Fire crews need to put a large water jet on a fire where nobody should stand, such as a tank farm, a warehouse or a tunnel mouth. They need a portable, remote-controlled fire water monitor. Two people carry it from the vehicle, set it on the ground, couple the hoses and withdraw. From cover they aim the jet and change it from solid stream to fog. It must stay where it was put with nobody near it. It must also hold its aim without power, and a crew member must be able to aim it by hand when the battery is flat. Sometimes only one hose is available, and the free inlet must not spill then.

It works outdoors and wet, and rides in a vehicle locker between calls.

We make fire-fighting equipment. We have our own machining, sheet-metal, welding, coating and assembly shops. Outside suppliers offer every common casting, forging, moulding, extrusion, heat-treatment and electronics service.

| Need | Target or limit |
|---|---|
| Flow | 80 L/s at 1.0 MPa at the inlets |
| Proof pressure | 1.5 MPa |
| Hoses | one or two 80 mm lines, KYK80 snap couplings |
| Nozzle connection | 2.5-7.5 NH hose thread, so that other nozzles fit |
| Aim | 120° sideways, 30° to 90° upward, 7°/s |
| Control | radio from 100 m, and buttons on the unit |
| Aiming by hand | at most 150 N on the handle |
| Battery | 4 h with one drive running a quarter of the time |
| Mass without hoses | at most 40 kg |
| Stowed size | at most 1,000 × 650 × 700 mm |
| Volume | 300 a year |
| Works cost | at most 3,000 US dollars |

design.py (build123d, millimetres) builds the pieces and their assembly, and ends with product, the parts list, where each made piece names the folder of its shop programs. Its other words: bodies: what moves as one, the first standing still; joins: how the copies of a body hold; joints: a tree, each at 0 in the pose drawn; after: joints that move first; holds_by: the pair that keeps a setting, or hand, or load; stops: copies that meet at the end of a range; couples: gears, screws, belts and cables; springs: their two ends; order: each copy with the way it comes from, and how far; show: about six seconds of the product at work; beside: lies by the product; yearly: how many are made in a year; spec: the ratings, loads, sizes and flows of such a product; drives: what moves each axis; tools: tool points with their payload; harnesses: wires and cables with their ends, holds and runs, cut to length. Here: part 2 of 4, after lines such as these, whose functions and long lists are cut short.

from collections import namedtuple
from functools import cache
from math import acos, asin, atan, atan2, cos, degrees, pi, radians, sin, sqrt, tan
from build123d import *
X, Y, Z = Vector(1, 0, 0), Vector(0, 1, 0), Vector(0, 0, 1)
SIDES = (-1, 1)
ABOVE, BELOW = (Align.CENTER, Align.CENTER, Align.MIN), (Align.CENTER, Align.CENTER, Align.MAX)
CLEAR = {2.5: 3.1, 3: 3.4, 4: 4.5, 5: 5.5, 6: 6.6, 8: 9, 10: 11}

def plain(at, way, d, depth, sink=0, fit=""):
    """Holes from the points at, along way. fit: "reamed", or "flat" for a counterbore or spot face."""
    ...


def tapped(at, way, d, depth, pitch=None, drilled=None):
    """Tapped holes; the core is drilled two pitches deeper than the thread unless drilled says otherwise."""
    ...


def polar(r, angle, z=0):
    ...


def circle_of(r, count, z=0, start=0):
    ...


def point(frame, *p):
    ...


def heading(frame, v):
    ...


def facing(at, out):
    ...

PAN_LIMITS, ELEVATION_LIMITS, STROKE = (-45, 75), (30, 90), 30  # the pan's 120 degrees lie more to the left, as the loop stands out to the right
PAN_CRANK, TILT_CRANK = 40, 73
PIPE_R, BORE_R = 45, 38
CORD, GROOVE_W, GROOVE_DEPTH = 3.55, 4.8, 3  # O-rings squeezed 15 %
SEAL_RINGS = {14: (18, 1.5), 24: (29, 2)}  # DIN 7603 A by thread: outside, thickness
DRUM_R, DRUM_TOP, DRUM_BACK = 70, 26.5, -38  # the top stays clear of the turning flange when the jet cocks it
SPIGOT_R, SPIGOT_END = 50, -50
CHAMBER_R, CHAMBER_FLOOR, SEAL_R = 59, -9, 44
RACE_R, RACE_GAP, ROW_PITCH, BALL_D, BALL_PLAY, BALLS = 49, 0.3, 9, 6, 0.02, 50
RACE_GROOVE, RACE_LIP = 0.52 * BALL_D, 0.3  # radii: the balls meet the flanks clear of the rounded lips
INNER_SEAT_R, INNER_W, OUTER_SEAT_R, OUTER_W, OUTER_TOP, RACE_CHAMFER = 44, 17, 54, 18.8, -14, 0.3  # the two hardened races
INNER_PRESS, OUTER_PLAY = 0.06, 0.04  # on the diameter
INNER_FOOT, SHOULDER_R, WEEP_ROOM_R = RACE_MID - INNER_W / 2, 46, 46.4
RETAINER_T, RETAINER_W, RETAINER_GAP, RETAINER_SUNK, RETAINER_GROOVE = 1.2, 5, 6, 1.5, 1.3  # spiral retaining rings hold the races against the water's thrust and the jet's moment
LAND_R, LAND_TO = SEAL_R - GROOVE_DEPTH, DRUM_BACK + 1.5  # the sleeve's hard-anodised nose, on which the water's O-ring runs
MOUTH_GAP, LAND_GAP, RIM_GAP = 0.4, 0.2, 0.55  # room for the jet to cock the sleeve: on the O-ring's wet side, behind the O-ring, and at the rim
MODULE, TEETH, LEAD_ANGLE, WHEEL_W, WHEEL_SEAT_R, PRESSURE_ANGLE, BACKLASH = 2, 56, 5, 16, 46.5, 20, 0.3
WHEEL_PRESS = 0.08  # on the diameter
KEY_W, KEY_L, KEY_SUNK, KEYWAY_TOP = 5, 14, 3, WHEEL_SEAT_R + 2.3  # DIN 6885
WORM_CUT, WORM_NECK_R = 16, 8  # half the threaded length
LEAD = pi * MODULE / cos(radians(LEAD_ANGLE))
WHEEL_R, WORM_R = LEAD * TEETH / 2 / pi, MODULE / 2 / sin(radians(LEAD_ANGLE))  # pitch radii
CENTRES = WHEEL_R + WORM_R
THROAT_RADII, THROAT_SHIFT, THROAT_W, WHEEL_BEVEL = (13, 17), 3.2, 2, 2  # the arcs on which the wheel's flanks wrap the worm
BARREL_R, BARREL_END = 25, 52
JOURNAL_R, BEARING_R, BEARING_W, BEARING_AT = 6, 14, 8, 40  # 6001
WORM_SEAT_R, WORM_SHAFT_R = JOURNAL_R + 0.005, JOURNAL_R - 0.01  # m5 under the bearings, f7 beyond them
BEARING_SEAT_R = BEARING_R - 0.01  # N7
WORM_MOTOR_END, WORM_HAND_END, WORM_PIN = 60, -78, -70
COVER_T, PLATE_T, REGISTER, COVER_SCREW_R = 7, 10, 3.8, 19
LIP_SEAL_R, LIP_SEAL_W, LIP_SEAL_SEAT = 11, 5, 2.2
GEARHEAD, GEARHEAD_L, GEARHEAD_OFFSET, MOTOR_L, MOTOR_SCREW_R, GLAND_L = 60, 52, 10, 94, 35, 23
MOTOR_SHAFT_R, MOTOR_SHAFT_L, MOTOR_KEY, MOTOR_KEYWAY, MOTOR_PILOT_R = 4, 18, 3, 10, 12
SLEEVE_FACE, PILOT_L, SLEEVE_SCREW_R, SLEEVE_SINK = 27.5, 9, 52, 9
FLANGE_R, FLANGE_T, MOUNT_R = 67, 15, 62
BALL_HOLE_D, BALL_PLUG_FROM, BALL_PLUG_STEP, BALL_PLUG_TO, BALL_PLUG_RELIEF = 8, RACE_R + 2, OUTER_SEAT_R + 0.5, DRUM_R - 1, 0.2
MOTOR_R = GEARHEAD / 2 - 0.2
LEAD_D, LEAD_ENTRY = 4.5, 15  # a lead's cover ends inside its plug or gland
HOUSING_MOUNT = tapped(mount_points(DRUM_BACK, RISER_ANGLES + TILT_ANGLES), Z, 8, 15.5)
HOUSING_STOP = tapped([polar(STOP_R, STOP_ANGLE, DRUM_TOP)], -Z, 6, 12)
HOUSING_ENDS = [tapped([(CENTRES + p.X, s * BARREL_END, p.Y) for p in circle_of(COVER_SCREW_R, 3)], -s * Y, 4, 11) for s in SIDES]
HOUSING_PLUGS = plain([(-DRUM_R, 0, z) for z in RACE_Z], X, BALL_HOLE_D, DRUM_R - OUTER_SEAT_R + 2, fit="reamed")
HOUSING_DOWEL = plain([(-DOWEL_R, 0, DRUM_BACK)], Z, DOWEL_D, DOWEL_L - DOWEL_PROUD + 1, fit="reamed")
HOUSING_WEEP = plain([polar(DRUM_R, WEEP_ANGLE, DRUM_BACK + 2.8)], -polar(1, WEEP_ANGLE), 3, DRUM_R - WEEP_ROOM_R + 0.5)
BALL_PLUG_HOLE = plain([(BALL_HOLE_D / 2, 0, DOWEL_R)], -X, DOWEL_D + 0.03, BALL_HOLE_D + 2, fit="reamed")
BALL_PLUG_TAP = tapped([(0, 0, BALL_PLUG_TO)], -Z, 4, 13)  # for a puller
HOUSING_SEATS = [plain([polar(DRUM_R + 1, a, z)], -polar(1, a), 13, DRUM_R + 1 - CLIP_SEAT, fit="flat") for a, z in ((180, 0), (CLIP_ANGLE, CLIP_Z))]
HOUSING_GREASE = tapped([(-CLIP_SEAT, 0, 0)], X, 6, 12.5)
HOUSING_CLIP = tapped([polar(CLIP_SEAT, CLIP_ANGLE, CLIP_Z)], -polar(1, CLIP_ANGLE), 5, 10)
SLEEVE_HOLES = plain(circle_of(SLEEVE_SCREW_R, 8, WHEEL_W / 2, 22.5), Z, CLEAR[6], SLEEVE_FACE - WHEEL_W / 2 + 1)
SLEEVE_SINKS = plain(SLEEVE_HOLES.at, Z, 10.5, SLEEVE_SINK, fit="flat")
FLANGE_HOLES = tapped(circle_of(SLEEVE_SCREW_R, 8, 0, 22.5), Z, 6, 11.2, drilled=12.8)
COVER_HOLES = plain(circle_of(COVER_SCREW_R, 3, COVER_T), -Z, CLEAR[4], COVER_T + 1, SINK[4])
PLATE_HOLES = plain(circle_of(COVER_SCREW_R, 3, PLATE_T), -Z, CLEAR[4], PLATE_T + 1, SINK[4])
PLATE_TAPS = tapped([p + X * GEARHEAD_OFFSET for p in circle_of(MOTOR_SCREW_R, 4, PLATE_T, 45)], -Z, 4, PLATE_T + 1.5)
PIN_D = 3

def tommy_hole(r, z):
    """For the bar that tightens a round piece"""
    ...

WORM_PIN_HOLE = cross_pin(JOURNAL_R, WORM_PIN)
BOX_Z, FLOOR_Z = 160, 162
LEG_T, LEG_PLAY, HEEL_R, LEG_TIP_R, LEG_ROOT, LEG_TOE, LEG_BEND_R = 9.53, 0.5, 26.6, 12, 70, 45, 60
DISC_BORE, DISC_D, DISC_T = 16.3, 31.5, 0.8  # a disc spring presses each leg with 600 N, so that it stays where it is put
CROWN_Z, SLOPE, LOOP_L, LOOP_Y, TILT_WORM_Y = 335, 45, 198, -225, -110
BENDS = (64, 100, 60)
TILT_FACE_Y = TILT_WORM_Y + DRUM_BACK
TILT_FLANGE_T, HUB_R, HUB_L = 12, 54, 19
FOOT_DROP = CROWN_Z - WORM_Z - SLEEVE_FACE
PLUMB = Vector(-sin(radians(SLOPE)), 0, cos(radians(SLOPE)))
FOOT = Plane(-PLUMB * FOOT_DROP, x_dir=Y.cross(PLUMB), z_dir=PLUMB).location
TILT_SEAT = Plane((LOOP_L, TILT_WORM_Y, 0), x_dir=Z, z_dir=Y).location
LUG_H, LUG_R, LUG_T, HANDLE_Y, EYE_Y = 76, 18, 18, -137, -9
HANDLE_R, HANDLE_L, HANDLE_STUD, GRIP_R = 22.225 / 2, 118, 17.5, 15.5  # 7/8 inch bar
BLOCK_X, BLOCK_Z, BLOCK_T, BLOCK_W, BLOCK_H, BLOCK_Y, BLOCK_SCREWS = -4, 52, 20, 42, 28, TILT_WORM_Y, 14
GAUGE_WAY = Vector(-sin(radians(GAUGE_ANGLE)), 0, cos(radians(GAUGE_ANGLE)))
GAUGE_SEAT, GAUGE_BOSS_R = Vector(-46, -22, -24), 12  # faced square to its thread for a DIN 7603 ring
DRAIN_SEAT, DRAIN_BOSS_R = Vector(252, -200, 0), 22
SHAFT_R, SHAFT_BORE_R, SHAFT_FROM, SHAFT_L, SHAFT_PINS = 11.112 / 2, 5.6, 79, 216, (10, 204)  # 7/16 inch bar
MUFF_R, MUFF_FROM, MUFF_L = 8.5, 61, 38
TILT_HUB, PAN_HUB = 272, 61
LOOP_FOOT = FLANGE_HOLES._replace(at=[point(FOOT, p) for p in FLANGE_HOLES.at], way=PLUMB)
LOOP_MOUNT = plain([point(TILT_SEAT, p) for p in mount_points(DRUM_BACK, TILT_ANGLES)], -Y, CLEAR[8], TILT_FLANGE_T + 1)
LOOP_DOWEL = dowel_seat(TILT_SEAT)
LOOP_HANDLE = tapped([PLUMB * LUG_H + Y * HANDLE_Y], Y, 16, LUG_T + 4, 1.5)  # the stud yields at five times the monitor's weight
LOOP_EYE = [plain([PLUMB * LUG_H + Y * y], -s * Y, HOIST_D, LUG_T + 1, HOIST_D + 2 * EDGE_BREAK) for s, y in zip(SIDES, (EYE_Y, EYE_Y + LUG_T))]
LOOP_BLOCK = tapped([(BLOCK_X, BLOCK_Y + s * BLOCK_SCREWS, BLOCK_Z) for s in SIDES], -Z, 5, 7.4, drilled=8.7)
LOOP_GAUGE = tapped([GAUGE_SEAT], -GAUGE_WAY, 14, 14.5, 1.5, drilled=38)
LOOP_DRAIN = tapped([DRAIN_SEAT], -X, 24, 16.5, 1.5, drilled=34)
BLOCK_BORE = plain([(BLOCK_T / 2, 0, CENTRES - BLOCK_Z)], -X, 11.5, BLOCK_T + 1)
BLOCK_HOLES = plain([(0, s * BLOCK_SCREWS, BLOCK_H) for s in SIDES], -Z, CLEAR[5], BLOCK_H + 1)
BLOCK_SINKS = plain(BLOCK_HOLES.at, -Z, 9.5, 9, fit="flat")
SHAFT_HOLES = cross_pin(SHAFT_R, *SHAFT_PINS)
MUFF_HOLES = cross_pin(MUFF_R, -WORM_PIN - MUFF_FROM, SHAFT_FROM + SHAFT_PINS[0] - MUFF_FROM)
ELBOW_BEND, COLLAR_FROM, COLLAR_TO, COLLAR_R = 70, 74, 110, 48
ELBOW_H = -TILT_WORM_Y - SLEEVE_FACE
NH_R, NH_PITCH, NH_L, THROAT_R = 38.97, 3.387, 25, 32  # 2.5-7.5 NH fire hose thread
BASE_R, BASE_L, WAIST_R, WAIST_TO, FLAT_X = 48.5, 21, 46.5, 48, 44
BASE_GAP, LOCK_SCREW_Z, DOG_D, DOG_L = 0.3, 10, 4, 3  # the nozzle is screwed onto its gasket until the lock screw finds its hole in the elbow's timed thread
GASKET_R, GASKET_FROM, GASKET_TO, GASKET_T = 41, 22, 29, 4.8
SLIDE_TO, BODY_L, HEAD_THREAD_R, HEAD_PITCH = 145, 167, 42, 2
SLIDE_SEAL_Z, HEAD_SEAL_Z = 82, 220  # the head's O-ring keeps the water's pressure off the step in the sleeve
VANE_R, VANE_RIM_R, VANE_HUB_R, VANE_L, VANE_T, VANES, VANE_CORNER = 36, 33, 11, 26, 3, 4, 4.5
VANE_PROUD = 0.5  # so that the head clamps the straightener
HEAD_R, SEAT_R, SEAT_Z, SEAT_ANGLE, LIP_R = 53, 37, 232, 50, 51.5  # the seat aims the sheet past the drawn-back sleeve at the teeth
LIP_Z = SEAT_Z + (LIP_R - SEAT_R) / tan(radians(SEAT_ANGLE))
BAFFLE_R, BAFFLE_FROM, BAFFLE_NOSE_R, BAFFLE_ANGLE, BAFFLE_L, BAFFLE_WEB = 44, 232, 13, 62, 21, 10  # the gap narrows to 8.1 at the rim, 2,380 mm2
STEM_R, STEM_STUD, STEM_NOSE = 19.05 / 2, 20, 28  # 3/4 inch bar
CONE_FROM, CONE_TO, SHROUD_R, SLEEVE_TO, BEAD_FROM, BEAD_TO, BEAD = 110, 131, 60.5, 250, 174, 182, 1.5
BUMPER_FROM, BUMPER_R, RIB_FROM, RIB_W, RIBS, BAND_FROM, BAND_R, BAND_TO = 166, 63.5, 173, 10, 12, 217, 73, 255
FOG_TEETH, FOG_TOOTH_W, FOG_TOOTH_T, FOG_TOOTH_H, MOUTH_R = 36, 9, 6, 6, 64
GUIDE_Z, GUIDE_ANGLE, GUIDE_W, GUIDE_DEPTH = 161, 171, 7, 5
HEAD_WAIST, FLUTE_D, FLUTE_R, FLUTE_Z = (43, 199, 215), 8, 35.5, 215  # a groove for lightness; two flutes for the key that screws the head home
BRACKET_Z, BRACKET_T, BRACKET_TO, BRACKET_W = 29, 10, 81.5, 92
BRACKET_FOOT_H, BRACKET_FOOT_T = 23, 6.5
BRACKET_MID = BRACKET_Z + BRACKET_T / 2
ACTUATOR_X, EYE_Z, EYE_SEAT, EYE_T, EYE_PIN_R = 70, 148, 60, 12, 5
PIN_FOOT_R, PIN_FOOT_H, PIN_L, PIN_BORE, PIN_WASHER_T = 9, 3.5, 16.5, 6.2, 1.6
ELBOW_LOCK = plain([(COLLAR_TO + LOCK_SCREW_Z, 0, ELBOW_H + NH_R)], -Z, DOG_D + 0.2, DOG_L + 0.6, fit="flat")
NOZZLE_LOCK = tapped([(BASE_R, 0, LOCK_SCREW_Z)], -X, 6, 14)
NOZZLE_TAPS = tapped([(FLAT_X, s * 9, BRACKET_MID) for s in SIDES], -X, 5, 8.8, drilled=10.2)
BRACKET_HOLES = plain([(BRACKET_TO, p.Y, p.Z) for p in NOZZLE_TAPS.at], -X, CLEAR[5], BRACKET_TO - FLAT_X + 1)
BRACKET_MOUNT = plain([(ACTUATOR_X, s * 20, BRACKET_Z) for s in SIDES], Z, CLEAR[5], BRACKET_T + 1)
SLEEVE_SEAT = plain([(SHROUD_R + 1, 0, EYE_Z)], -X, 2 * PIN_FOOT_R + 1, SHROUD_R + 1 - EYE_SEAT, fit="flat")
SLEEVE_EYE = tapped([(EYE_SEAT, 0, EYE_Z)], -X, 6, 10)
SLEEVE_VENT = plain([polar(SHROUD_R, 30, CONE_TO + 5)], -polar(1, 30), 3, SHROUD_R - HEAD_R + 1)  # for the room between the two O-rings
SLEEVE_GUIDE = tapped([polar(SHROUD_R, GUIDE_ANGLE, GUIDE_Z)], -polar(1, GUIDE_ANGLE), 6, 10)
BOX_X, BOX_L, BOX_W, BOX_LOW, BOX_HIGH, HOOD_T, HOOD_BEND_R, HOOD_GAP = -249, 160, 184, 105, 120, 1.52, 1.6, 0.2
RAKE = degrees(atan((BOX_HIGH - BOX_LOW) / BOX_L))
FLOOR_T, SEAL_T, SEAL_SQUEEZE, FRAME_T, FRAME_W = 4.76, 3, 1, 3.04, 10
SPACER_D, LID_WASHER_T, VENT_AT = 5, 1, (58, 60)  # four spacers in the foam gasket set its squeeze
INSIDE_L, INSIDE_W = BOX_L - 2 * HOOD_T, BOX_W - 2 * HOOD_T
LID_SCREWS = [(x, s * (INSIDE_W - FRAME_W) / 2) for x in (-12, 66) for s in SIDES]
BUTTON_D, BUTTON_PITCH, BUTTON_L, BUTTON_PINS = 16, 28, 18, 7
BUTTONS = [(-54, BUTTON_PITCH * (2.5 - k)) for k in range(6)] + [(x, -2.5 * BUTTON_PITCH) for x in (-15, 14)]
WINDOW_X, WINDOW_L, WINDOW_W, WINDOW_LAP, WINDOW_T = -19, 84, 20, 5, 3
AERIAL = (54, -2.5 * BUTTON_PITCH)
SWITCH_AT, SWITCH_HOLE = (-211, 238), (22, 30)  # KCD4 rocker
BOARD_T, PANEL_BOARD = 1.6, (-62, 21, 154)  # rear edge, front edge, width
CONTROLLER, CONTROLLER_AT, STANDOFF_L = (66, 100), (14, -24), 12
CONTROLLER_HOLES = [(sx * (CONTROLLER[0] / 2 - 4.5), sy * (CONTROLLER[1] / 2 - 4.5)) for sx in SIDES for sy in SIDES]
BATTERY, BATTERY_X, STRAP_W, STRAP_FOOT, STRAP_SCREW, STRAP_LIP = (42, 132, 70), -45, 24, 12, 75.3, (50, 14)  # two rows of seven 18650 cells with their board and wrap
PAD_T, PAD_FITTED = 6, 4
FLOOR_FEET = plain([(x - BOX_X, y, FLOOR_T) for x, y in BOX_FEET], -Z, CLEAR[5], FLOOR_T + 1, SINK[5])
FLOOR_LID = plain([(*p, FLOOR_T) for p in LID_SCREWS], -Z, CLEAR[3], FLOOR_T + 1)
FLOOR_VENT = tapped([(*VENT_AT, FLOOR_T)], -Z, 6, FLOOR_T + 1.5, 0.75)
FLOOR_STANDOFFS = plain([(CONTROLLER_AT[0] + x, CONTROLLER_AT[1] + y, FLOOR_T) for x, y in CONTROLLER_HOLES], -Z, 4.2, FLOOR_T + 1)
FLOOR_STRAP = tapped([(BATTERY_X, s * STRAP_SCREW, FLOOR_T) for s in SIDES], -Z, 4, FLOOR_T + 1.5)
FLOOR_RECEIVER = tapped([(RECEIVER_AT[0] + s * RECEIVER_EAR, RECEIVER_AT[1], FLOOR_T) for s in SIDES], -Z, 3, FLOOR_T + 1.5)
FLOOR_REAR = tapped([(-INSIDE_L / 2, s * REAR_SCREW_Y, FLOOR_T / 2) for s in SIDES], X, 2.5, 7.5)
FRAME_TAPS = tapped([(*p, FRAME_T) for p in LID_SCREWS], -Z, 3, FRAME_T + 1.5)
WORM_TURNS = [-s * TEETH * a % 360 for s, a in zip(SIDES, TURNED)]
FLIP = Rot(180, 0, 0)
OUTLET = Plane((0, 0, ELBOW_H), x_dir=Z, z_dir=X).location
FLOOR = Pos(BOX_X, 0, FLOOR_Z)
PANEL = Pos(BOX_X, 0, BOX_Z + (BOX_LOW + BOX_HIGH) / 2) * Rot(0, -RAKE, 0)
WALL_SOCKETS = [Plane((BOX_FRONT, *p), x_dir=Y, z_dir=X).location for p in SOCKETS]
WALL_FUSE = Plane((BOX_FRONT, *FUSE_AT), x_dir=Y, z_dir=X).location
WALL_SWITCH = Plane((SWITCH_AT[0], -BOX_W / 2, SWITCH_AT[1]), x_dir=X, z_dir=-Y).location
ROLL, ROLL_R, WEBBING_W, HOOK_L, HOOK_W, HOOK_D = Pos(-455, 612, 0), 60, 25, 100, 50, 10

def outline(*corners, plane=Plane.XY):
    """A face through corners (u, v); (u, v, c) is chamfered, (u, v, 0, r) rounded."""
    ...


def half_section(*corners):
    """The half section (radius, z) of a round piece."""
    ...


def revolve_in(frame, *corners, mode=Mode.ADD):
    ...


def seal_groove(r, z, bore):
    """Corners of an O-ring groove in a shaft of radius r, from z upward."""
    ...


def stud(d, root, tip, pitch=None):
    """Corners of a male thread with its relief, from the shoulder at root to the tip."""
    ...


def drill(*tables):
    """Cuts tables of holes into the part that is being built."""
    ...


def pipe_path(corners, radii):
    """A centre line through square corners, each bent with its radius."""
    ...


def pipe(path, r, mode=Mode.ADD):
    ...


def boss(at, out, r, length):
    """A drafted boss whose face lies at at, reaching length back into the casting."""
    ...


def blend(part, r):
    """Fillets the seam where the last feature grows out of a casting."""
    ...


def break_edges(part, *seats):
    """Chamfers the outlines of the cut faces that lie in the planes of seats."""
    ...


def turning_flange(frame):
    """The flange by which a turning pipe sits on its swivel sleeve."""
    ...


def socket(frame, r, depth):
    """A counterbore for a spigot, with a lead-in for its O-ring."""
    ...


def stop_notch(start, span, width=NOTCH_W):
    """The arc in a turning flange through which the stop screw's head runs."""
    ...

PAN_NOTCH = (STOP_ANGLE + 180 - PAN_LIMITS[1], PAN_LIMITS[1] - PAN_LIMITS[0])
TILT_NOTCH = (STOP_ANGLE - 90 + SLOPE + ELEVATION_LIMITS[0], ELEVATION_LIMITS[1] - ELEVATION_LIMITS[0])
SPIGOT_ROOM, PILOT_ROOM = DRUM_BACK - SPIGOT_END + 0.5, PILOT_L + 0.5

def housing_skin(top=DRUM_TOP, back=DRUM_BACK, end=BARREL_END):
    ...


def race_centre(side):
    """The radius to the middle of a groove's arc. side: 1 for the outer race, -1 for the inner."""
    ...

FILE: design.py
def make_swivel_housing():
    with BuildPart() as part:
        add(housing_skin())
        r = SPIGOT_R - 0.04
        revolve(half_section((0, SPIGOT_END), (r, SPIGOT_END, 0.8), *seal_groove(r, SPIGOT_END + 3, SPIGOT_R), (r, DRUM_BACK), (0, DRUM_BACK)), Axis.Z)
        # the water seal's groove, the room that the weep hole drains, the outer race's seat with its retaining ring's groove, and the gear chamber
        mouth, neck, foot = LAND_R + MOUTH_GAP, LAND_R + LAND_GAP, OUTER_TOP - OUTER_W
        groove, lip = OUTER_SEAT_R + RETAINER_SUNK, OUTER_TOP + RETAINER_GROOVE
        revolve(half_section((0, SPIGOT_END), (mouth, SPIGOT_END), (mouth, NOSE_SEAL_Z), (SEAL_R, NOSE_SEAL_Z), (SEAL_R, NOSE_SEAL_Z + GROOVE_W), (neck, NOSE_SEAL_Z + GROOVE_W),
                             (neck, DRUM_BACK + 1, 1), (WEEP_ROOM_R, DRUM_BACK + 1), (RACE_R, foot), (OUTER_SEAT_R, foot),
                             (OUTER_SEAT_R, OUTER_TOP), (groove, OUTER_TOP), (groove, lip), (OUTER_SEAT_R, lip), (OUTER_SEAT_R, CHAMBER_FLOOR, 0.5),
                             (CHAMBER_R, CHAMBER_FLOOR, 0, 0.8), (CHAMBER_R, DRUM_TOP - 1.5), (CHAMBER_R + 0.7, DRUM_TOP), (0, DRUM_TOP)), Axis.Z, mode=Mode.SUBTRACT)
        # the worm's bore, and a seat at each end of it
        with Locations(facing((CENTRES, 0, 0), Y)):
            Hole(BEARING_SEAT_R)
        with Locations(*[facing((CENTRES, s * BARREL_END, 0), s * Y) for s in SIDES]):
            Cylinder(BARREL_R + 0.5, 12, align=ABOVE, mode=Mode.SUBTRACT)
            Cone(BEARING_SEAT_R, BEARING_SEAT_R + 0.5, 0.5, align=BELOW, mode=Mode.SUBTRACT)
        drill(HOUSING_MOUNT, HOUSING_STOP, *HOUSING_ENDS, HOUSING_PLUGS, HOUSING_DOWEL, HOUSING_WEEP, *HOUSING_SEATS, HOUSING_GREASE, HOUSING_CLIP)
    return part.part


def ball_plug_blank():
    r, nose = BALL_HOLE_D / 2 - 0.015, BALL_D / 2
    return half_section((0, BALL_PLUG_FROM), (nose, BALL_PLUG_FROM, 0.2), (nose, BALL_PLUG_STEP), (r, BALL_PLUG_STEP, 0.3), (r, BALL_PLUG_TO, 0.3), (0, BALL_PLUG_TO))


def make_ball_plug():
    """Guides the balls across the outer race's loading hole, a shade deeper, so that they pass it unloaded; z runs outward from the swivel's axis"""
    with BuildPart() as part:
        revolve(ball_plug_blank(), Axis.Z)
        Torus(race_centre(1), RACE_GROOVE + BALL_PLUG_RELIEF, rotation=(0, 90, 0), mode=Mode.SUBTRACT)
        drill(BALL_PLUG_TAP, BALL_PLUG_HOLE)
    return part.part


def key_plan():
    with BuildSketch(Plane.YZ.offset(WHEEL_SEAT_R - KEY_SUNK)) as sketch:
        SlotOverall(KEY_L, KEY_W, rotation=90)
    return sketch.sketch.face()


NOSE_SEAL_Z, PILOT_SEAL_Z, DIRT_SEAL_Z, DIRT_GROOVE, DIRT_FLOOR, DIRT_CORD = SPIGOT_END + 5, SLEEVE_FACE + 2, 20.5, 3.2, CHAMBER_R - 1.9, 2.4


def make_swivel_sleeve():
    with BuildPart() as part:
        race, seat, rim, top = INNER_SEAT_R + INNER_PRESS / 2, WHEEL_SEAT_R + WHEEL_PRESS / 2, CHAMBER_R - RIM_GAP, SLEEVE_FACE + PILOT_L
        pilot = SEAL_R - 0.04
        groove, lip, shoulder = INNER_SEAT_R - RETAINER_SUNK, INNER_FOOT - RETAINER_GROOVE, INNER_FOOT + INNER_W
        revolve(half_section((BORE_R, SPIGOT_END + 0.5, 0.5), (LAND_R - 1, SPIGOT_END + 0.5), (LAND_R, SPIGOT_END + 3), (LAND_R, LAND_TO), (race, LAND_TO, 0.5),
                             (race, lip), (groove, lip), (groove, INNER_FOOT), (race, INNER_FOOT), (race, shoulder), (SHOULDER_R, shoulder),
                             (SHOULDER_R, -WHEEL_W / 2 - 0.5), (seat, -WHEEL_W / 2 + 1), (seat, WHEEL_W / 2), (rim, WHEEL_W / 2, 3),
                             (rim, DIRT_SEAL_Z), (DIRT_FLOOR, DIRT_SEAL_Z), (DIRT_FLOOR, DIRT_SEAL_Z + DIRT_GROOVE), (rim, DIRT_SEAL_Z + DIRT_GROOVE),
                             (rim, SLEEVE_FACE), (pilot, SLEEVE_FACE), *seal_groove(pilot, PILOT_SEAL_Z, SEAL_R), (pilot, top, 0.8), (BORE_R, top)), Axis.Z)
        extrude(key_plan(), KEY_W, mode=Mode.SUBTRACT)
        drill(SLEEVE_HOLES, SLEEVE_SINKS)
    return part.part


def wheel_flank(gap, side):
    """One involute flank of the two gaps beside +x: the radius on which it wraps the worm, and its root, pitch point and top where it lies deepest.
    That place is shifted off the middle, which gives the flank the worm's lead angle."""
    alpha, wrap = radians(PRESSURE_ANGLE), THROAT_RADII[gap == side]
    radii = [WHEEL_R + k * MODULE for k in (-1.25, 0, 1.5)]
    rolls = [acos(WHEEL_R * cos(alpha) / r) for r in radii]
    halves = [degrees((LEAD / 2 + BACKLASH) / 2 / WHEEL_R + tan(a) - a - tan(alpha) + alpha) for a in rolls]
    deeper = X * (sqrt(wrap ** 2 - THROAT_SHIFT ** 2) - wrap)
    return wrap, [polar(r, gap * 180 / TEETH + side * half, side * THROAT_SHIFT) + deeper for r, half in zip(radii, halves)]


def tooth_gap(gap):
    with BuildPart() as part:
        for side in SIDES:
            wrap, (root, pitch, top) = wheel_flank(gap, side)
            back = root - Y * side * THROAT_W
            section = Face(Wire([Edge.make_three_point_arc(root, pitch, top), *Wire.make_polygon([top, (top.X, back.Y, top.Z), back, root], close=False).edges()]))
            path = Edge.make_three_point_arc(*[root + X * wrap * (1 - cos(a)) + Z * wrap * sin(a) for a in (-pi / 3, 0, pi / 3)])
            sweep(Pos(path @ 0 - root) * section, path, normal=Z)
    return part.part


def wheel_blank():
    r, h, tip = WHEEL_SEAT_R, WHEEL_W / 2, WHEEL_R + MODULE
    return half_section((r, -h, 0.6), (tip, -h, WHEEL_BEVEL), (tip, h, WHEEL_BEVEL), (r, h, 0.6))


def make_worm_wheel():
    """Right-handed and throated, so that the worm bears along a line: at the rated torque 530 MPa when new and 250 MPa run in"""
    gaps = [tooth_gap(gap) for gap in SIDES]
    with BuildPart() as part:
        revolve(wheel_blank(), Axis.Z)
        Box(KEYWAY_TOP, KEY_W, WHEEL_W, align=(Align.MIN, Align.CENTER, Align.CENTER), mode=Mode.SUBTRACT)
        with PolarLocations(0, TEETH // 2):
            add(gaps, mode=Mode.SUBTRACT, clean=False)
    return part.part


WORM_TIP_R, WORM_ROOT_R = WORM_R + MODULE, WORM_R - 1.2 * MODULE


def worm_gap(r):
    """The width of the worm's groove at radius r."""
    return LEAD / 2 + 2 * (r - WORM_R) * tan(radians(PRESSURE_ANGLE))


def worm_blank(seat=WORM_SEAT_R, shaft=WORM_SHAFT_R, neck=WORM_NECK_R):
    socket_floor, beyond = WORM_MOTOR_END - MOTOR_SHAFT_L, BEARING_AT + BEARING_W
    return half_section((0, WORM_HAND_END), (shaft, WORM_HAND_END, 0.8), (shaft, -beyond), (seat, -beyond), (seat, -BEARING_AT), (WORM_NECK_R, -BEARING_AT), (WORM_NECK_R, -WORM_CUT - 4),
                        (WORM_TIP_R, -WORM_CUT), (WORM_TIP_R, WORM_CUT), (neck, WORM_CUT + 4), (neck, BEARING_AT, 0.6), (seat, BEARING_AT), (seat, beyond), (shaft, beyond),
                        (shaft, WORM_MOTOR_END, 0.5), (MOTOR_SHAFT_R, WORM_MOTOR_END), (MOTOR_SHAFT_R, socket_floor), (0, socket_floor))


def make_worm():
    """Single start, right-handed. The motor's keyed shaft enters one end, and the hand drive is pinned to the other."""
    over = WORM_TIP_R + 0.5
    section = half_section(*[(r, s * worm_gap(r) / 2) for r, s in ((WORM_ROOT_R, -1), (over, -1), (over, 1), (WORM_ROOT_R, 1))])
    turn = Solid.sweep(section, Edge.make_helix(LEAD, LEAD, WORM_R), is_frenet=True)
    with BuildPart() as part:
        revolve(worm_blank(), Axis.Z)
        for k in range(-3, 4):
            add(Pos(0, 0, (k - 0.5) * LEAD) * turn, mode=Mode.SUBTRACT, clean=False)
        with Locations((0, 0, WORM_MOTOR_END)):
            Box(JOURNAL_R + 1, MOTOR_KEY, MOTOR_KEYWAY, align=(Align.MIN, Align.CENTER, Align.MAX), mode=Mode.SUBTRACT)
        drill(WORM_PIN_HOLE)
    return part.part


def motor_plate_plan():
    with BuildSketch() as sketch:
        with Locations((GEARHEAD_OFFSET, 0)):
            RectangleRounded(GEARHEAD, GEARHEAD, 3)
    return sketch.face()


def make_motor_plate():
    with BuildPart() as part:
        extrude(motor_plate_plan(), PLATE_T)
        revolve(half_section((0, 0), (BEARING_R - 0.03, 0), (BEARING_R - 0.03, -REGISTER, 0.4), (0, -REGISTER)), Axis.Z)
        Hole(MOTOR_PILOT_R)
        drill(PLATE_HOLES, PLATE_TAPS)
    return part.part


def make_end_cover():
    with BuildPart() as part:
        revolve(half_section((LIP_SEAL_R, -REGISTER, 0.4), (BEARING_R - 0.03, -REGISTER, 0.4), (BEARING_R - 0.03, 0), (BARREL_R, 0), (BARREL_R, COVER_T, 0.6),
                             (JOURNAL_R + 0.5, COVER_T), (JOURNAL_R + 0.5, LIP_SEAL_SEAT), (LIP_SEAL_R, LIP_SEAL_SEAT)), Axis.Z)
        drill(COVER_HOLES)
    return part.part


# ---------------------------------------------------------------- loop, hand drive and handle

def loop_path(past=0):
    return pipe_path([-PLUMB * (FOOT_DROP + past), (0, 0, 0), (0, LOOP_Y, 0), (LOOP_L, LOOP_Y, 0), (LOOP_L, TILT_FACE_Y + past, 0)], BENDS)


def lug_outline(y):
    with BuildSketch(Plane((0, y, 0), x_dir=PLUMB, z_dir=Y)) as sketch:
        with BuildLine():
            Polyline((LUG_H, LUG_R), (5, LUG_R + 5), (5, -LUG_R - 5), (LUG_H, -LUG_R))
            ThreePointArc((LUG_H, -LUG_R), (LUG_H + LUG_R, 0), (LUG_H, LUG_R))
        make_face()
    return sketch.sketch.face()


def block_pad(z=BLOCK_Z):
    with BuildSketch(Plane((BLOCK_X, BLOCK_Y, z), x_dir=X, z_dir=-Z)) as sketch:
        RectangleRounded(BLOCK_T + 4, BLOCK_W + 4, 4)
    return sketch.sketch.face()


@cache
def loop_skin():
    with BuildPart() as part:
        pipe(loop_path(), PIPE_R)
        for y in (HANDLE_Y, EYE_Y):
            extrude(lug_outline(y), LUG_T, dir=Y)
            blend(part, 3)
        extrude(block_pad(), 19, taper=-7)
        blend(part, 2)
        boss(GAUGE_SEAT, GAUGE_WAY, GAUGE_BOSS_R, 42)
        blend(part, 2)
        boss(DRAIN_SEAT, X, DRAIN_BOSS_R, 36)
        blend(part, 3)
        turning_flange(FOOT)
        back = DRUM_BACK - TILT_FLANGE_T
        revolve_in(TILT_SEAT, (0, DRUM_BACK), (DRUM_R, DRUM_BACK), (DRUM_R, back), (HUB_R, back), (HUB_R, DRUM_BACK - HUB_L, 0, 4), (PIPE_R - 4, DRUM_BACK - HUB_L - 3), (0, DRUM_BACK - HUB_L - 3))
    return part.part


def loop_waterway(past=1):
    with BuildPart() as part:
        pipe(loop_path(past), BORE_R)
    return part.part


def make_loop():
    with BuildPart() as part:
        add(loop_skin())
        add(loop_waterway(), mode=Mode.SUBTRACT)
        socket(FOOT, SEAL_R, PILOT_ROOM)
        socket(TILT_SEAT * Pos(0, 0, DRUM_BACK) * FLIP, SPIGOT_R, SPIGOT_ROOM)
        extrude(FOOT * stop_notch(*PAN_NOTCH), FLANGE_T + 1, dir=PLUMB, mode=Mode.SUBTRACT)
        drill(LOOP_FOOT, LOOP_MOUNT, LOOP_DOWEL, LOOP_HANDLE, *LOOP_EYE, LOOP_BLOCK, LOOP_GAUGE, LOOP_DRAIN)
        break_edges(part, FOOT, Pos(0, 0, BLOCK_Z), facing(GAUGE_SEAT, GAUGE_WAY), facing(DRAIN_SEAT, X), *[TILT_SEAT * Pos(0, 0, DRUM_BACK - t) for t in (0, TILT_FLANGE_T)])
    return part.part


def make_tilt_shaft():
    with BuildPart() as part:
        Cylinder(SHAFT_R, SHAFT_L, align=ABOVE)
        chamfer(part.edges().filter_by(GeomType.CIRCLE), 0.6)
        drill(SHAFT_HOLES)
    return part.part


def make_shaft_coupling():
    with BuildPart() as part:
        step = SHAFT_FROM - MUFF_FROM
        revolve(half_section((JOURNAL_R + 0.02, 0, 0.4), (MUFF_R, 0, 0.5), (MUFF_R, MUFF_L, 1.5), (SHAFT_BORE_R, MUFF_L), (SHAFT_BORE_R, step), (JOURNAL_R + 0.02, step)), Axis.Z)
        drill(MUFF_HOLES)
    return part.part


def block_outline():
    return outline((-BLOCK_W / 2, 0), (BLOCK_W / 2, 0), (BLOCK_W / 2, BLOCK_H, 0, 6), (-BLOCK_W / 2, BLOCK_H, 0, 6), plane=Plane.YZ)


def make_shaft_block():
    with BuildPart() as part:
        extrude(block_outline(), BLOCK_T / 2, both=True)
        drill(BLOCK_BORE, BLOCK_HOLES, BLOCK_SINKS)
    return part.part


HANDLE_BORE_R, HANDLE_BORE_L = 8, 95
HANDLE_HOLE = tommy_hole(HANDLE_R, 10)


def make_handle_bar():
    with BuildPart() as part:
        revolve(half_section((0, -HANDLE_STUD), *stud(LOOP_HANDLE.d, 0, -HANDLE_STUD, LOOP_HANDLE.pitch)[::-1], (HANDLE_R, 0), (HANDLE_R, HANDLE_L, 1), (HANDLE_BORE_R, HANDLE_L),
                             (HANDLE_BORE_R, HANDLE_L - HANDLE_BORE_L), (0, HANDLE_L - HANDLE_BORE_L)), Axis.Z)
        drill(HANDLE_HOLE)
    return part.part


# ---------------------------------------------------------------- elbow and nozzle

def elbow_path(past=0):
    return pipe_path([(0, 0, -past), (0, 0, ELBOW_H), (COLLAR_FROM + 2, 0, ELBOW_H)], [ELBOW_BEND])


def elbow_skin():
    with BuildPart() as part:
        pipe(elbow_path(), PIPE_R)
        turning_flange(Location())
        revolve_in(OUTLET, (0, COLLAR_FROM - 2), (PIPE_R - 2, COLLAR_FROM - 2), (COLLAR_R, COLLAR_FROM + 2, 0, 3), (COLLAR_R, COLLAR_TO), (0, COLLAR_TO))
    return part.part


def elbow_waterway(past=1, throat=THROAT_R):
    """The bore narrows by one in four to the throat."""
    with BuildPart() as part:
        start, end = COLLAR_FROM + 2, COLLAR_TO + NH_L + past
        pipe(elbow_path(past), BORE_R)
        revolve_in(OUTLET, (0, start), (BORE_R, start), (throat, start + 4 * (BORE_R - throat)), (throat, end), (0, end))
    return part.part


def make_elbow():
    with BuildPart() as part:
        add(elbow_skin())
        revolve_in(OUTLET, (0, COLLAR_TO), *stud(2 * NH_R, COLLAR_TO, COLLAR_TO + NH_L, NH_PITCH), (0, COLLAR_TO + NH_L))
        add(elbow_waterway(), mode=Mode.SUBTRACT)
        socket(Location(), SEAL_R, PILOT_ROOM)
        extrude(stop_notch(*TILT_NOTCH), FLANGE_T + 1, dir=Z, mode=Mode.SUBTRACT)
        drill(FLANGE_HOLES, ELBOW_LOCK)
        break_edges(part, Location(), OUTLET * Pos(0, 0, COLLAR_TO))
    return part.part

def make_nozzle_body():
    with BuildPart() as part:
        slide, seat = SEAL_R - 0.06, BODY_L - VANE_L
        revolve(half_section((NH_R, BASE_GAP, 1), (BASE_R, BASE_GAP, 0.8), (BASE_R, BASE_L, 1), (WAIST_R, BASE_L), (WAIST_R, WAIST_TO, 0.5), (slide, WAIST_TO),
                             *seal_groove(slide, SLIDE_SEAL_Z, SEAL_R), (slide, SLIDE_TO, 0.8),
                             *stud(2 * HEAD_THREAD_R, SLIDE_TO, BODY_L - VANE_PROUD, HEAD_PITCH), (VANE_R, BODY_L - VANE_PROUD, 0.5), (VANE_R, seat), (VANE_RIM_R, seat), (VANE_RIM_R, 60), (THROAT_R, 50),
                             (THROAT_R, GASKET_TO), (GASKET_R, GASKET_TO), (GASKET_R, GASKET_FROM), (NH_R, GASKET_FROM)), Axis.Z)
        with Locations((FLAT_X, 0, BRACKET_MID)):  # the bracket's seat
            Box(10, 2 * WAIST_R, BRACKET_FOOT_H + 0.2, align=(Align.MIN, Align.CENTER, Align.CENTER), mode=Mode.SUBTRACT)
        drill(NOZZLE_TAPS, NOZZLE_LOCK)
    return part.part


HEAD_FLUTES = plain(circle_of(FLUTE_R, 2, LIP_Z), -Z, FLUTE_D, LIP_Z - FLUTE_Z, fit="flat")


def make_nozzle_head():
    """Traps the straightener, forms the baffle's seat and ends the sleeve's forward travel.
    The guide screw runs in a groove all round, so the head may tighten at any angle"""
    with BuildPart() as part:
        rise = (CONE_TO - CONE_FROM - 2) / (HEAD_R - SEAL_R)
        back, r, relief, floor, groove_end = SLIDE_TO + 1, HEAD_R - 0.12, BODY_L - 2 * HEAD_PITCH, HEAD_R - GUIDE_DEPTH, GUIDE_Z + STROKE + GUIDE_W / 2
        cone = [(HEAD_R - (CONE_TO + STROKE - z) / rise, z) for z in (back, GUIDE_Z - GUIDE_W / 2)]
        waist, start, end = HEAD_WAIST
        revolve(half_section((HEAD_THREAD_R, back, 0.5), *cone, (floor, cone[1][1]), (floor, groove_end), (r, groove_end), (r, start), (waist, start), (waist, end), (r, end),
                             *seal_groove(r, HEAD_SEAL_Z, HEAD_R), (r, LIP_Z, 0.5), (LIP_R, LIP_Z), (SEAT_R, SEAT_Z, 0, 8), (VANE_RIM_R, BODY_L + 8), (VANE_RIM_R, BODY_L),
                             (HEAD_THREAD_R + 0.3, BODY_L), (HEAD_THREAD_R + 0.3, relief), (HEAD_THREAD_R, relief)), Axis.Z)
        drill(HEAD_FLUTES)
    return part.part


def make_pattern_sleeve():
    with BuildPart() as part:
        revolve(half_section((SEAL_R, WAIST_TO, 1), (BASE_R, WAIST_TO, 1), (BASE_R, CONE_FROM, 0, 2), (SHROUD_R, CONE_TO, 0, 40),
                             (SHROUD_R, BEAD_FROM), (SHROUD_R - BEAD, BEAD_FROM), (SHROUD_R - BEAD, BEAD_TO), (SHROUD_R, BEAD_TO), (SHROUD_R, SLEEVE_TO, 0.5),
                             (SHROUD_R - 1.5, SLEEVE_TO), (HEAD_R, SLEEVE_TO - 5.5), (HEAD_R, CONE_TO), (SEAL_R, CONE_FROM + 2)), Axis.Z)
        drill(SLEEVE_SEAT, SLEEVE_EYE, SLEEVE_GUIDE, SLEEVE_VENT)
    return part.part


def vane_windows():
    with BuildSketch() as sketch:
        Circle(VANE_RIM_R)
        Circle(VANE_HUB_R, mode=Mode.SUBTRACT)
        with PolarLocations(VANE_RIM_R / 2 + 1, VANES):
            Rectangle(VANE_RIM_R, VANE_T, mode=Mode.SUBTRACT)
        fillet(sketch.vertices(), VANE_CORNER)
    return sketch.sketch


VANE_TAP = tapped([(0, 0, VANE_L)], -Z, 12, VANE_L + 4)


def make_straightener():
    with BuildPart() as part:
        Cylinder(VANE_R - 0.05, VANE_L, align=ABOVE)
        chamfer(part.edges().filter_by(GeomType.CIRCLE), 0.6)
        extrude(vane_windows(), VANE_L, dir=Z, mode=Mode.SUBTRACT)
        drill(VANE_TAP)
    return part.part


STEM_HOLE = tommy_hole(STEM_R, BODY_L + 10)


def make_stem():
    with BuildPart() as part:
        tip = BAFFLE_FROM + STEM_NOSE
        revolve(half_section((0, BODY_L - STEM_STUD), *stud(12, BODY_L, BODY_L - STEM_STUD)[::-1], (STEM_R, BODY_L), (STEM_R, BAFFLE_FROM), (6.47, BAFFLE_FROM),
                             (6.47, BAFFLE_FROM + BAFFLE_WEB - 4), *stud(12, BAFFLE_FROM + BAFFLE_WEB - 4, tip), (0, tip)), Axis.Z)
        drill(STEM_HOLE)
    return part.part


def make_baffle():
    with BuildPart() as part:
        revolve(half_section((6.5, 0, 0.5), (BAFFLE_NOSE_R, 0), (BAFFLE_R, (BAFFLE_R - BAFFLE_NOSE_R) / tan(radians(BAFFLE_ANGLE))), (BAFFLE_R, BAFFLE_L, 0.5),
                             (17, BAFFLE_L, 1), (17, BAFFLE_WEB, 0, 1), (6.5, BAFFLE_WEB)), Axis.Z)
    return part.part


BOND_R, BEAD_R = SHROUD_R + 0.05, SHROUD_R - BEAD + 0.05  # room for the adhesive
BUMPER_BORE = ((BOND_R, BUMPER_FROM), (BOND_R, BEAD_FROM), (BEAD_R, BEAD_FROM), (BEAD_R, BEAD_TO), (BOND_R, BEAD_TO), (BOND_R, SLEEVE_TO), (MOUTH_R, BAND_TO))


def bumper_rib():
    with BuildPart() as part:
        with Locations((SHROUD_R + 1, 0, RIB_FROM)):
            Box(BAND_R - SHROUD_R - 1.5, RIB_W, BAND_FROM + 6 - RIB_FROM, align=(Align.MIN, Align.CENTER, Align.MIN))
        fillet([e for e in part.edges() if e.center().X > SHROUD_R + 2 and e.center().Z < BAND_FROM], RIB_W / 2 - 1)
    return part.part


def make_bumper():
    """Ribbed rubber guard whose teeth break the sheet of water into fog."""
    rib = bumper_rib()
    with BuildPart() as part:
        revolve_in(Rot(0, 0, 180 / RIBS), *BUMPER_BORE, (BAND_R - 0.7, BAND_TO, 0, 1.5), (BAND_R, BAND_FROM, 0, 2), (BUMPER_R + 0.8, BAND_FROM - 7, 0, 2), (BUMPER_R, BUMPER_FROM, 0, 1.5))
        with PolarLocations(0, RIBS):
            add(rib)
        with Locations((0, 0, BAND_TO)), PolarLocations(MOUTH_R + 3.4, FOG_TEETH):
            Wedge(FOG_TOOTH_T, FOG_TOOTH_H, FOG_TOOTH_W, 2, 1, FOG_TOOTH_T - 0.3, FOG_TOOTH_W - 1, rotation=(90, 0, 0), align=(Align.CENTER, Align.MIN, Align.CENTER))
    return part.part


def bracket_outline():
    half = [(FLAT_X, 18), (BRACKET_TO - 16, BRACKET_W / 2, 0, 4), (BRACKET_TO, BRACKET_W / 2, 0, 4)]
    return outline(*half, *[(x, -y, *rest) for x, y, *rest in half[::-1]], plane=Plane.XY.offset(BRACKET_MID))


def make_actuator_bracket():
    """A shelf on a tall foot, which takes the actuator's moment."""
    with BuildPart() as part:
        extrude(bracket_outline(), BRACKET_FOOT_H / 2, both=True)
        with Locations(*[(FLAT_X + BRACKET_FOOT_T, 0, BRACKET_MID + s * BRACKET_T) for s in SIDES]):
            Box(BRACKET_TO, 2 * BRACKET_W, BRACKET_T, align=(Align.MIN, Align.CENTER, Align.CENTER), mode=Mode.SUBTRACT)
        drill(BRACKET_HOLES, BRACKET_MOUNT)
    return part.part


def make_actuator_pin():
    """Hollow; a screw clamps its foot to the sleeve."""
    with BuildPart() as part:
        r = EYE_PIN_R - 0.05
        revolve(half_section((PIN_BORE / 2, 0), (PIN_FOOT_R, 0, 0.3), (PIN_FOOT_R, PIN_FOOT_H, 0.3), (r, PIN_FOOT_H), (r, PIN_L, 0.3), (PIN_BORE / 2, PIN_L)), Axis.Z)
    return part.part


# ---------------------------------------------------------------- control box

Wall = namedtuple("Wall", "hinge length angle plane face")


def hood_top():
    """The flat of the panel between its four bends: rear edge, front edge, half width."""
    outer, half = HOOD_BEND_R + HOOD_T, BOX_L / 2 / cos(radians(RAKE))
    return outer * tan(radians(45 - RAKE / 2)) - half, half - outer * tan(radians(45 + RAKE / 2)), BOX_W / 2 - outer


def hood_panel():
    rear, front, half = hood_top()
    with BuildSketch() as sketch:
        Polygon((rear, -half), (front, -half), (front, half), (rear, half), align=None)
        with Locations(*BUTTONS):
            Circle(BUTTON_D / 2 + 0.15, mode=Mode.SUBTRACT)
        with Locations((WINDOW_X, 0)):
            RectangleRounded(WINDOW_W, WINDOW_L, 1, mode=Mode.SUBTRACT)
        with Locations(AERIAL):
            Circle(3.3, mode=Mode.SUBTRACT)
    return sketch.face()


def hood_walls():
    """Each wall: the frame where its bend starts (x along it, y outward), and its outer face with the cut-outs, in its own plane."""
    rear, front, half = hood_top()
    outer, to_panel, walls = HOOD_BEND_R + HOOD_T, PANEL.inverse(), []
    for start, out, angle in (((rear, 0), -X, 90 - RAKE), ((front, 0), X, 90 + RAKE), *[(((rear + front) / 2, s * half), s * Y, 90) for s in SIDES]):
        hinge = Plane(start, x_dir=out.cross(Z), z_dir=Z).location
        plane = hinge * Pos(0, 0, -outer) * Rot(-angle, 0, 0) * Pos(0, 0, outer)
        own = plane.inverse() * to_panel
        length = 2 * half if out.X else front - rear
        reach = INSIDE_W / 2 - HOOD_GAP
        feet = [(BOX_X + out.X * BOX_L / 2, s * reach) if out.X else (BOX_X + s * BOX_L / 2, out.Y * BOX_W / 2) for s in SIDES]
        feet, up = sorted((point(own, *p, BOX_Z) for p in feet), key=lambda p: p.X), heading(own, Z)
        necks = [p - up * ((p.Y - 0.5) / up.Y) for p in feet]
        with BuildSketch() as sketch:
            Polygon((-length / 2, 0), (length / 2, 0), *[(p.X, p.Y) for p in (necks[1], feet[1], feet[0], necks[0])], align=None)
            if out.X > 0:
                for frame, d in [(frame, 16) for frame in WALL_SOCKETS] + [(WALL_FUSE, 12)]:
                    with Locations(tuple(point(own, frame.position))[:2]):
                        Circle(d / 2 + 0.15, mode=Mode.SUBTRACT)
            if out.X < 0:
                with Locations(*[tuple(point(own * FLOOR, p))[:2] for p in FLOOR_REAR.at]):
                    Circle(CLEAR[2.5] / 2, mode=Mode.SUBTRACT)
            if out.Y < 0:
                with Locations(tuple(point(own, WALL_SWITCH.position))[:2]):
                    Rectangle(*SWITCH_HOLE, rotation=degrees(atan2(up.Y, up.X)) + 90, mode=Mode.SUBTRACT)
        walls.append(Wall(hinge, length, angle, plane, sketch.face()))
    return walls


def make_hood():
    """One blank with four walls folded down; the corner seams are TIG welded."""
    panel, walls = hood_panel(), hood_walls()
    with BuildPart() as part:
        extrude(panel, HOOD_T, dir=-Z)
        for wall in walls:
            edge = outline(*[(s * wall.length / 2, z) for s, z in ((-1, 0), (1, 0), (1, -HOOD_T), (-1, -HOOD_T))], plane=Plane.XZ)
            revolve(wall.hinge * edge, Axis(point(wall.hinge, 0, 0, -HOOD_BEND_R - HOOD_T), heading(wall.hinge, -X)), wall.angle)
            extrude(wall.plane * wall.face, HOOD_T, dir=heading(wall.plane, -Z))
    return part.part


def box_plate(thickness, play, open_middle):
    with BuildPart() as part:
        with BuildSketch():
            RectangleRounded(INSIDE_L - 2 * play, INSIDE_W - 2 * play, 1.5)
            if open_middle:
                RectangleRounded(INSIDE_L - 2 * FRAME_W, INSIDE_W - 2 * FRAME_W, 3, mode=Mode.SUBTRACT)
        extrude(amount=thickness)
    return part.part


def make_box_frame():
    with BuildPart() as part:
        add(box_plate(FRAME_T, 0, True))
        drill(FRAME_TAPS)
    return part.part


def make_box_gasket():
    with BuildPart() as part:
        add(box_plate(SEAL_T, 0.1, True))
        with Locations(*LID_SCREWS):
            Hole(SPACER_D / 2)
    return part.part


def floor_blank():
    """Two lugs reach the hood's rear wall, for its screws."""
    with BuildPart() as part:
        add(box_plate(FLOOR_T, 0.5, False))
        with Locations(*FLOOR_REAR.at):
            Box(2, 12, FLOOR_T, align=(Align.MIN, Align.CENTER, Align.CENTER))
    return part.part


def make_box_floor():
    with BuildPart() as part:
        add(floor_blank())
        drill(FLOOR_FEET, FLOOR_LID, FLOOR_REAR, FLOOR_STANDOFFS, FLOOR_STRAP, FLOOR_RECEIVER, FLOOR_VENT)
    return part.part


def make_window():
    with BuildPart() as part:
        with BuildSketch():
            RectangleRounded(WINDOW_W + 2 * WINDOW_LAP, WINDOW_L + 2 * WINDOW_LAP, 2)
        extrude(amount=WINDOW_T)
    return part.part


def make_battery_pad():
    with BuildPart() as part:
        with BuildSketch():
            RectangleRounded(*BATTERY[:2], 3)
        extrude(amount=PAD_T)
    return part.part


STRAP_SIDE, STRAP_HALF, STRAP_H = BATTERY[0] / 2 + 0.2, BATTERY[1] / 2 + 0.3, BATTERY[2] + PAD_FITTED


def make_battery_strap():
    t, r, h = HOOD_T, HOOD_BEND_R, STRAP_H
    half = [(STRAP_HALF, h, 0, r), (STRAP_HALF, 0, 0, r + t), (STRAP_HALF + t + STRAP_FOOT, 0), (STRAP_HALF + t + STRAP_FOOT, t), (STRAP_HALF + t, t, 0, r), (STRAP_HALF + t, h + t, 0, r + t)]
    lip = [(STRAP_SIDE, h, 0, r), (STRAP_SIDE, h - STRAP_LIP[1]), (STRAP_SIDE + t, h - STRAP_LIP[1]), (STRAP_SIDE + t, h + t, 0, r + t)]
    with BuildPart() as part:
        extrude(outline(*half, *[(-y, *rest) for y, *rest in half[::-1]], plane=Plane.YZ), STRAP_W / 2, both=True)
        extrude(outline(*lip, *[(-x, *rest) for x, *rest in lip[::-1]], plane=Plane.XZ), STRAP_LIP[0] / 2, both=True)
        with Locations(*[(0, s * STRAP_SCREW) for s in SIDES]):
            Hole(CLEAR[4] / 2)
    return part.part


def make_controller_board():
    with BuildPart() as part:
        Box(*CONTROLLER, BOARD_T, align=ABOVE)
        with Locations(*CONTROLLER_HOLES):
            Hole(1.6)
    return part.part


def make_panel_board():
    """Hangs on the pins of the eight buttons"""
    rear, front, width = PANEL_BOARD
    with BuildPart() as part:
        with Locations(((rear + front) / 2, 0)):
            Box(front - rear, width, BOARD_T, align=ABOVE)
        with Locations(*[(x + s * BUTTON_PINS / 2, y) for x, y in BUTTONS for s in SIDES]):
            Hole(0.7)
    return part.part


# ---------------------------------------------------------------- bought parts

def ring(inner, outer, height):
    with BuildPart() as part:
        Cylinder(outer, height, align=ABOVE)
        Hole(inner)
    return part.part


def sealing_ring(d):
    return ring(d / 2 + 0.1, SEAL_RINGS[d][0] / 2, SEAL_RINGS[d][1])


def on_ring(port, d):
    return port * Pos(0, 0, SEAL_RINGS[d][1])


def hexagon(af, z, height):
    extrude(outline(*[(p.X, p.Y) for p in circle_of(af / 2 / cos(pi / 6), 6)], plane=Plane.XY.offset(z)), height)


def hex_socket(z, af, depth):
    """A hexagon socket in the face at z."""
    extrude(outline(*[(p.X, p.Y) for p in circle_of(af / 2 / cos(pi / 6), 6)], plane=Plane.XY.offset(z)), -depth, mode=Mode.SUBTRACT)


@cache
def cap_screw(d, length):
    head, key = {4: (7, 3), 5: (8.5, 4), 6: (10, 5), 8: (13, 6), 10: (16, 8)}[d]
    with BuildPart() as part:
        revolve(half_section((0, -length), (d / 2, -length, 0.5), (d / 2, 0), (head / 2, 0), (head / 2, d, d / 10), (0, d)), Axis.Z)
        hex_socket(d, key, 0.55 * d)
    return part.part


@cache
def button_screw(d, length):
    head, height, key = {2.5: (4.7, 1.4, 1.5), 3: (5.7, 1.65, 2), 4: (7.6, 2.2, 2.5), 5: (9.5, 2.75, 3), 8: (14, 4.4, 5), 10: (17.5, 5.5, 6)}[d]
    with BuildPart() as part:
        revolve(half_section((0, -length), (d / 2, -length, 0.4), (d / 2, 0), (head / 2, 0), (head / 2, height, 0, 0.85 * height), (0, height)), Axis.Z)
        hex_socket(height, key, 0.6 * height)
    return part.part


@cache
def countersunk_screw(d, length):
    with BuildPart() as part:
        revolve(half_section((0, -length), (d / 2, -length, 0.4), (d / 2, -0.62 * d), (1.12 * d, 0), (0, 0)), Axis.Z)
        hex_socket(0, {4: 2.5, 5: 3}[d], 0.44 * d)
    return part.part


def set_screw(d, length):
    with BuildPart() as part:
        revolve(half_section((0, -length), (d / 2, -length, 0.6), (d / 2, 0), (0, 0)), Axis.Z)
        hex_socket(0, d / 2, 0.4 * d)
    return part.part


def make_nozzle_lock_screw():
    with BuildPart() as part:
        add(set_screw(6, 12 - DOG_L))
        with Locations((0, 0, -12)):
            Cylinder(DOG_D / 2, DOG_L, align=ABOVE)
    return part.part


@cache
def dowel(d, length):
    with BuildPart() as part:
        Cylinder(d / 2, length, align=ABOVE)
        chamfer(part.edges().filter_by(GeomType.CIRCLE), d / 10)
    return part.part


def make_leg_spring():
    """Disc spring, 1.85 high when free and 1.3 with its leg lifted against the wing."""
    with BuildPart() as part:
        revolve(half_section((DISC_BORE / 2, LEG_PLAY), (DISC_D / 2, 0), (DISC_D / 2, DISC_T), (DISC_BORE / 2, DISC_T + LEG_PLAY)), Axis.Z)
    return part.part


def make_anchor_strap():
    """Rolled up"""
    with BuildPart() as part:
        Cylinder(ROLL_R, WEBBING_W, align=ABOVE)
        Hole(8)
        with Locations((0, ROLL_R, 0)):
            Box(ROLL_R + 15, 4, WEBBING_W, align=(Align.MIN, Align.MAX, Align.MIN))
    return part.part


def make_anchor_hook():
    """Snap hook, lying flat"""
    with BuildPart() as part:
        with BuildSketch():
            SlotOverall(HOOK_L, HOOK_W)
            SlotOverall(HOOK_L - 2 * HOOK_D, HOOK_W - 2 * HOOK_D, mode=Mode.SUBTRACT)
        extrude(amount=HOOK_D)
        fillet(part.edges().filter_by(Axis.Z, reverse=True), 0.48 * HOOK_D)
        with Locations(facing((8, (HOOK_W - HOOK_D) / 2, HOOK_D / 2), X)):  # the gate's screw sleeve
            Cylinder(HOOK_D / 2 + 2, 20)
    return part.part


def nut(d, af, height, collar=0):
    with BuildPart() as part:
        hexagon(af, 0, height)
        if collar:
            Cylinder(af / 2 - 0.6, height + collar, align=ABOVE)
        Hole(d / 2)
    return part.part


@cache
def o_ring(bore, cord):
    with BuildPart() as part:
        Torus((bore + cord) / 2, cord / 2)
    return part.part


def make_ball():
    with BuildPart() as part:
        Sphere(BALL_D / 2)
    return part.part


def retaining_ring(bore):
    """One open turn of flat wire with no lugs, which is wound into its groove"""
    with BuildPart() as part:
        Cylinder(bore + RETAINER_W, RETAINER_T, align=ABOVE)
        Hole(bore)
        with Locations((0, bore, 0)):
            Box(RETAINER_GAP, 3 * RETAINER_W, RETAINER_T, align=ABOVE, mode=Mode.SUBTRACT)
    return part.part


def spring_pin(length):
    with BuildPart() as part:
        Cylinder(PIN_D / 2, length, rotation=(0, 90, 0))
        Cylinder(PIN_D / 2 - 0.6, length, rotation=(0, 90, 0), mode=Mode.SUBTRACT)
    return part.part


def make_key():
    with BuildPart() as part:
        extrude(key_plan(), KEY_W)
    return part.part


def make_grease_nipple():
    with BuildPart() as part:
        revolve(half_section((0, -6), (3, -6, 0.5), (3, 3), (2, 5), (3.2, 7.5, 0, 2), (1.5, 10), (0, 10)), Axis.Z)
        hexagon(7, 0, 3)
    return part.part


MOTOR_END = GEARHEAD_L + MOTOR_L


def make_gearmotor():
    with BuildPart() as part:
        extrude(motor_plate_plan(), GEARHEAD_L)
        revolve_in(Pos(GEARHEAD_OFFSET, 0, 0), (0, GEARHEAD_L), (MOTOR_R, GEARHEAD_L), (MOTOR_R, MOTOR_END, 0, 9), (6, MOTOR_END), (6, MOTOR_END - 8), (0, MOTOR_END - 8))
        Cylinder(MOTOR_PILOT_R - 0.02, 1.5, align=BELOW)
        Cylinder(MOTOR_SHAFT_R + 0.03, 40.2, mode=Mode.SUBTRACT)
        with Locations(*PLATE_TAPS.at):
            Hole(CLEAR[4] / 2)
    return part.part


def make_cable_gland():
    with BuildPart() as part:
        revolve(half_section((0, -6), (6, -6, 0.5), (6, 10), (6.8, 10), (6.8, GLAND_L, 0, 3), (0, GLAND_L)), Axis.Z)
        hexagon(14, 0, 3)
        hexagon(14, 10, 8)
        Hole(LEAD_D / 2)
    return part.part


def make_motor_shaft():
    with BuildPart() as part:
        revolve(half_section((0, -MOTOR_SHAFT_L), (MOTOR_SHAFT_R - 0.01, -MOTOR_SHAFT_L, 0.5), (MOTOR_SHAFT_R - 0.01, 20), (0, 20)), Axis.Z)
        with Locations((0, 0, -3)):
            Box(MOTOR_SHAFT_R + 1.3, MOTOR_KEY - 0.02, 8, align=(Align.MIN, Align.CENTER, Align.MAX))
    return part.part


def make_tilt_handwheel():
    """Dished phenolic wheel of 125 with a revolving handle."""
    with BuildPart() as part:
        revolve(half_section((SHAFT_BORE_R, 0), (14, 0, 0, 2), (16, 19, 0, 3), (52, 25), (62.5, 24, 0, 3), (62.5, 42, 0, 3), (55, 42, 0, 2), (53, 30, 0, 3), (18, 24), (16, 28, 0, 1), (SHAFT_BORE_R, 28)), Axis.Z)
        revolve_in(Pos(polar(48, WORM_TURNS[1] - TILT_CRANK)), (0, 27), (9, 27), (9, 45), (7, 46), (7, 50), (10.5, 85, 0, 120), (9, 119, 0, 2), (0, 119))
        with Locations(facing((0, 0, SHAFT_FROM + SHAFT_PINS[1] - TILT_HUB), X)):
            Hole(PIN_D / 2, 17)
    return part.part


def make_pan_handwheel():
    """Two-spoke nylon wheel of 100. A spring folds its handle in when it is let go, so the loop never meets it under power."""
    spoke = Rot(0, 0, WORM_TURNS[0] - PAN_CRANK)
    with BuildPart() as part:
        revolve(half_section((40, 24, 0, 3), (50, 24, 0, 3), (50, 40, 0, 4), (41, 40, 0, 3)), Axis.Z)
        revolve(half_section((0, 0), (13, 0, 0, 1), (15, 24), (0, 24)), Axis.Z)
        extrude(spoke * outline((-43, 25), (-16, 16), (16, 16), (43, 25), (43, 34), (16, 25), (-16, 25), (-43, 34), plane=Plane.XZ), 14, both=True)
        revolve_in(spoke * Pos(38, 0, 0), (0, 28), (10, 28), (10, 44, 0, 2), (4, 44), (4, 41), (0, 41))
        revolve_in(spoke * facing((32, 0, 37), -X), (0, 0), (6, 0), (9.5, 35, 0, 80), (8.5, 58, 0, 3), (0, 58))
        Cylinder(JOURNAL_R + 0.02, 20, align=ABOVE, mode=Mode.SUBTRACT)
        with Locations(facing((0, 0, -WORM_PIN - PAN_HUB), X)):
            Hole(PIN_D / 2, 15)
    return part.part


def make_grip():
    with BuildPart() as part:
        ribs = [corner for z in range(2, HANDLE_L - 16, 23) for corner in ((GRIP_R - 2, z), (GRIP_R, z + 3, 0, 3), (GRIP_R, z + 18, 0, 3), (GRIP_R - 2, z + 21))]
        revolve(half_section((HANDLE_R - 0.35, 2), *ribs[:-2], (GRIP_R, HANDLE_L + 3, 0, 2.5), (HANDLE_BORE_R, HANDLE_L + 3), (HANDLE_BORE_R, HANDLE_L), (HANDLE_R - 0.35, HANDLE_L)), Axis.Z)
    return part.part


def make_gauge():
    with BuildPart() as part:
        revolve(half_section((0, -12), (7, -12, 1), (7, 13), (28, 13, 0, 3), (28, 33), (31, 33), (31, 41, 0, 2.5), (27, 41), (27, 35), (0, 35)), Axis.Z)
        hexagon(17, 0, 9)
    return part.part


def make_gauge_dial():
    with BuildPart() as part:
        Cylinder(27, 2, align=ABOVE)
        with Locations((0, 0, 2)):
            with PolarLocations(22, 11, -135, 270, endpoint=True):
                Box(6, 0.8, 0.6, mode=Mode.SUBTRACT)
            Box(22, 1.5, 1, rotation=(0, 0, 135), align=(Align.MIN, Align.CENTER, Align.MIN))
            Cylinder(3, 1.5, align=ABOVE)
    return part.part


def make_gauge_glass():
    with BuildPart() as part:
        Cylinder(27, 2, align=ABOVE)
    return part.part
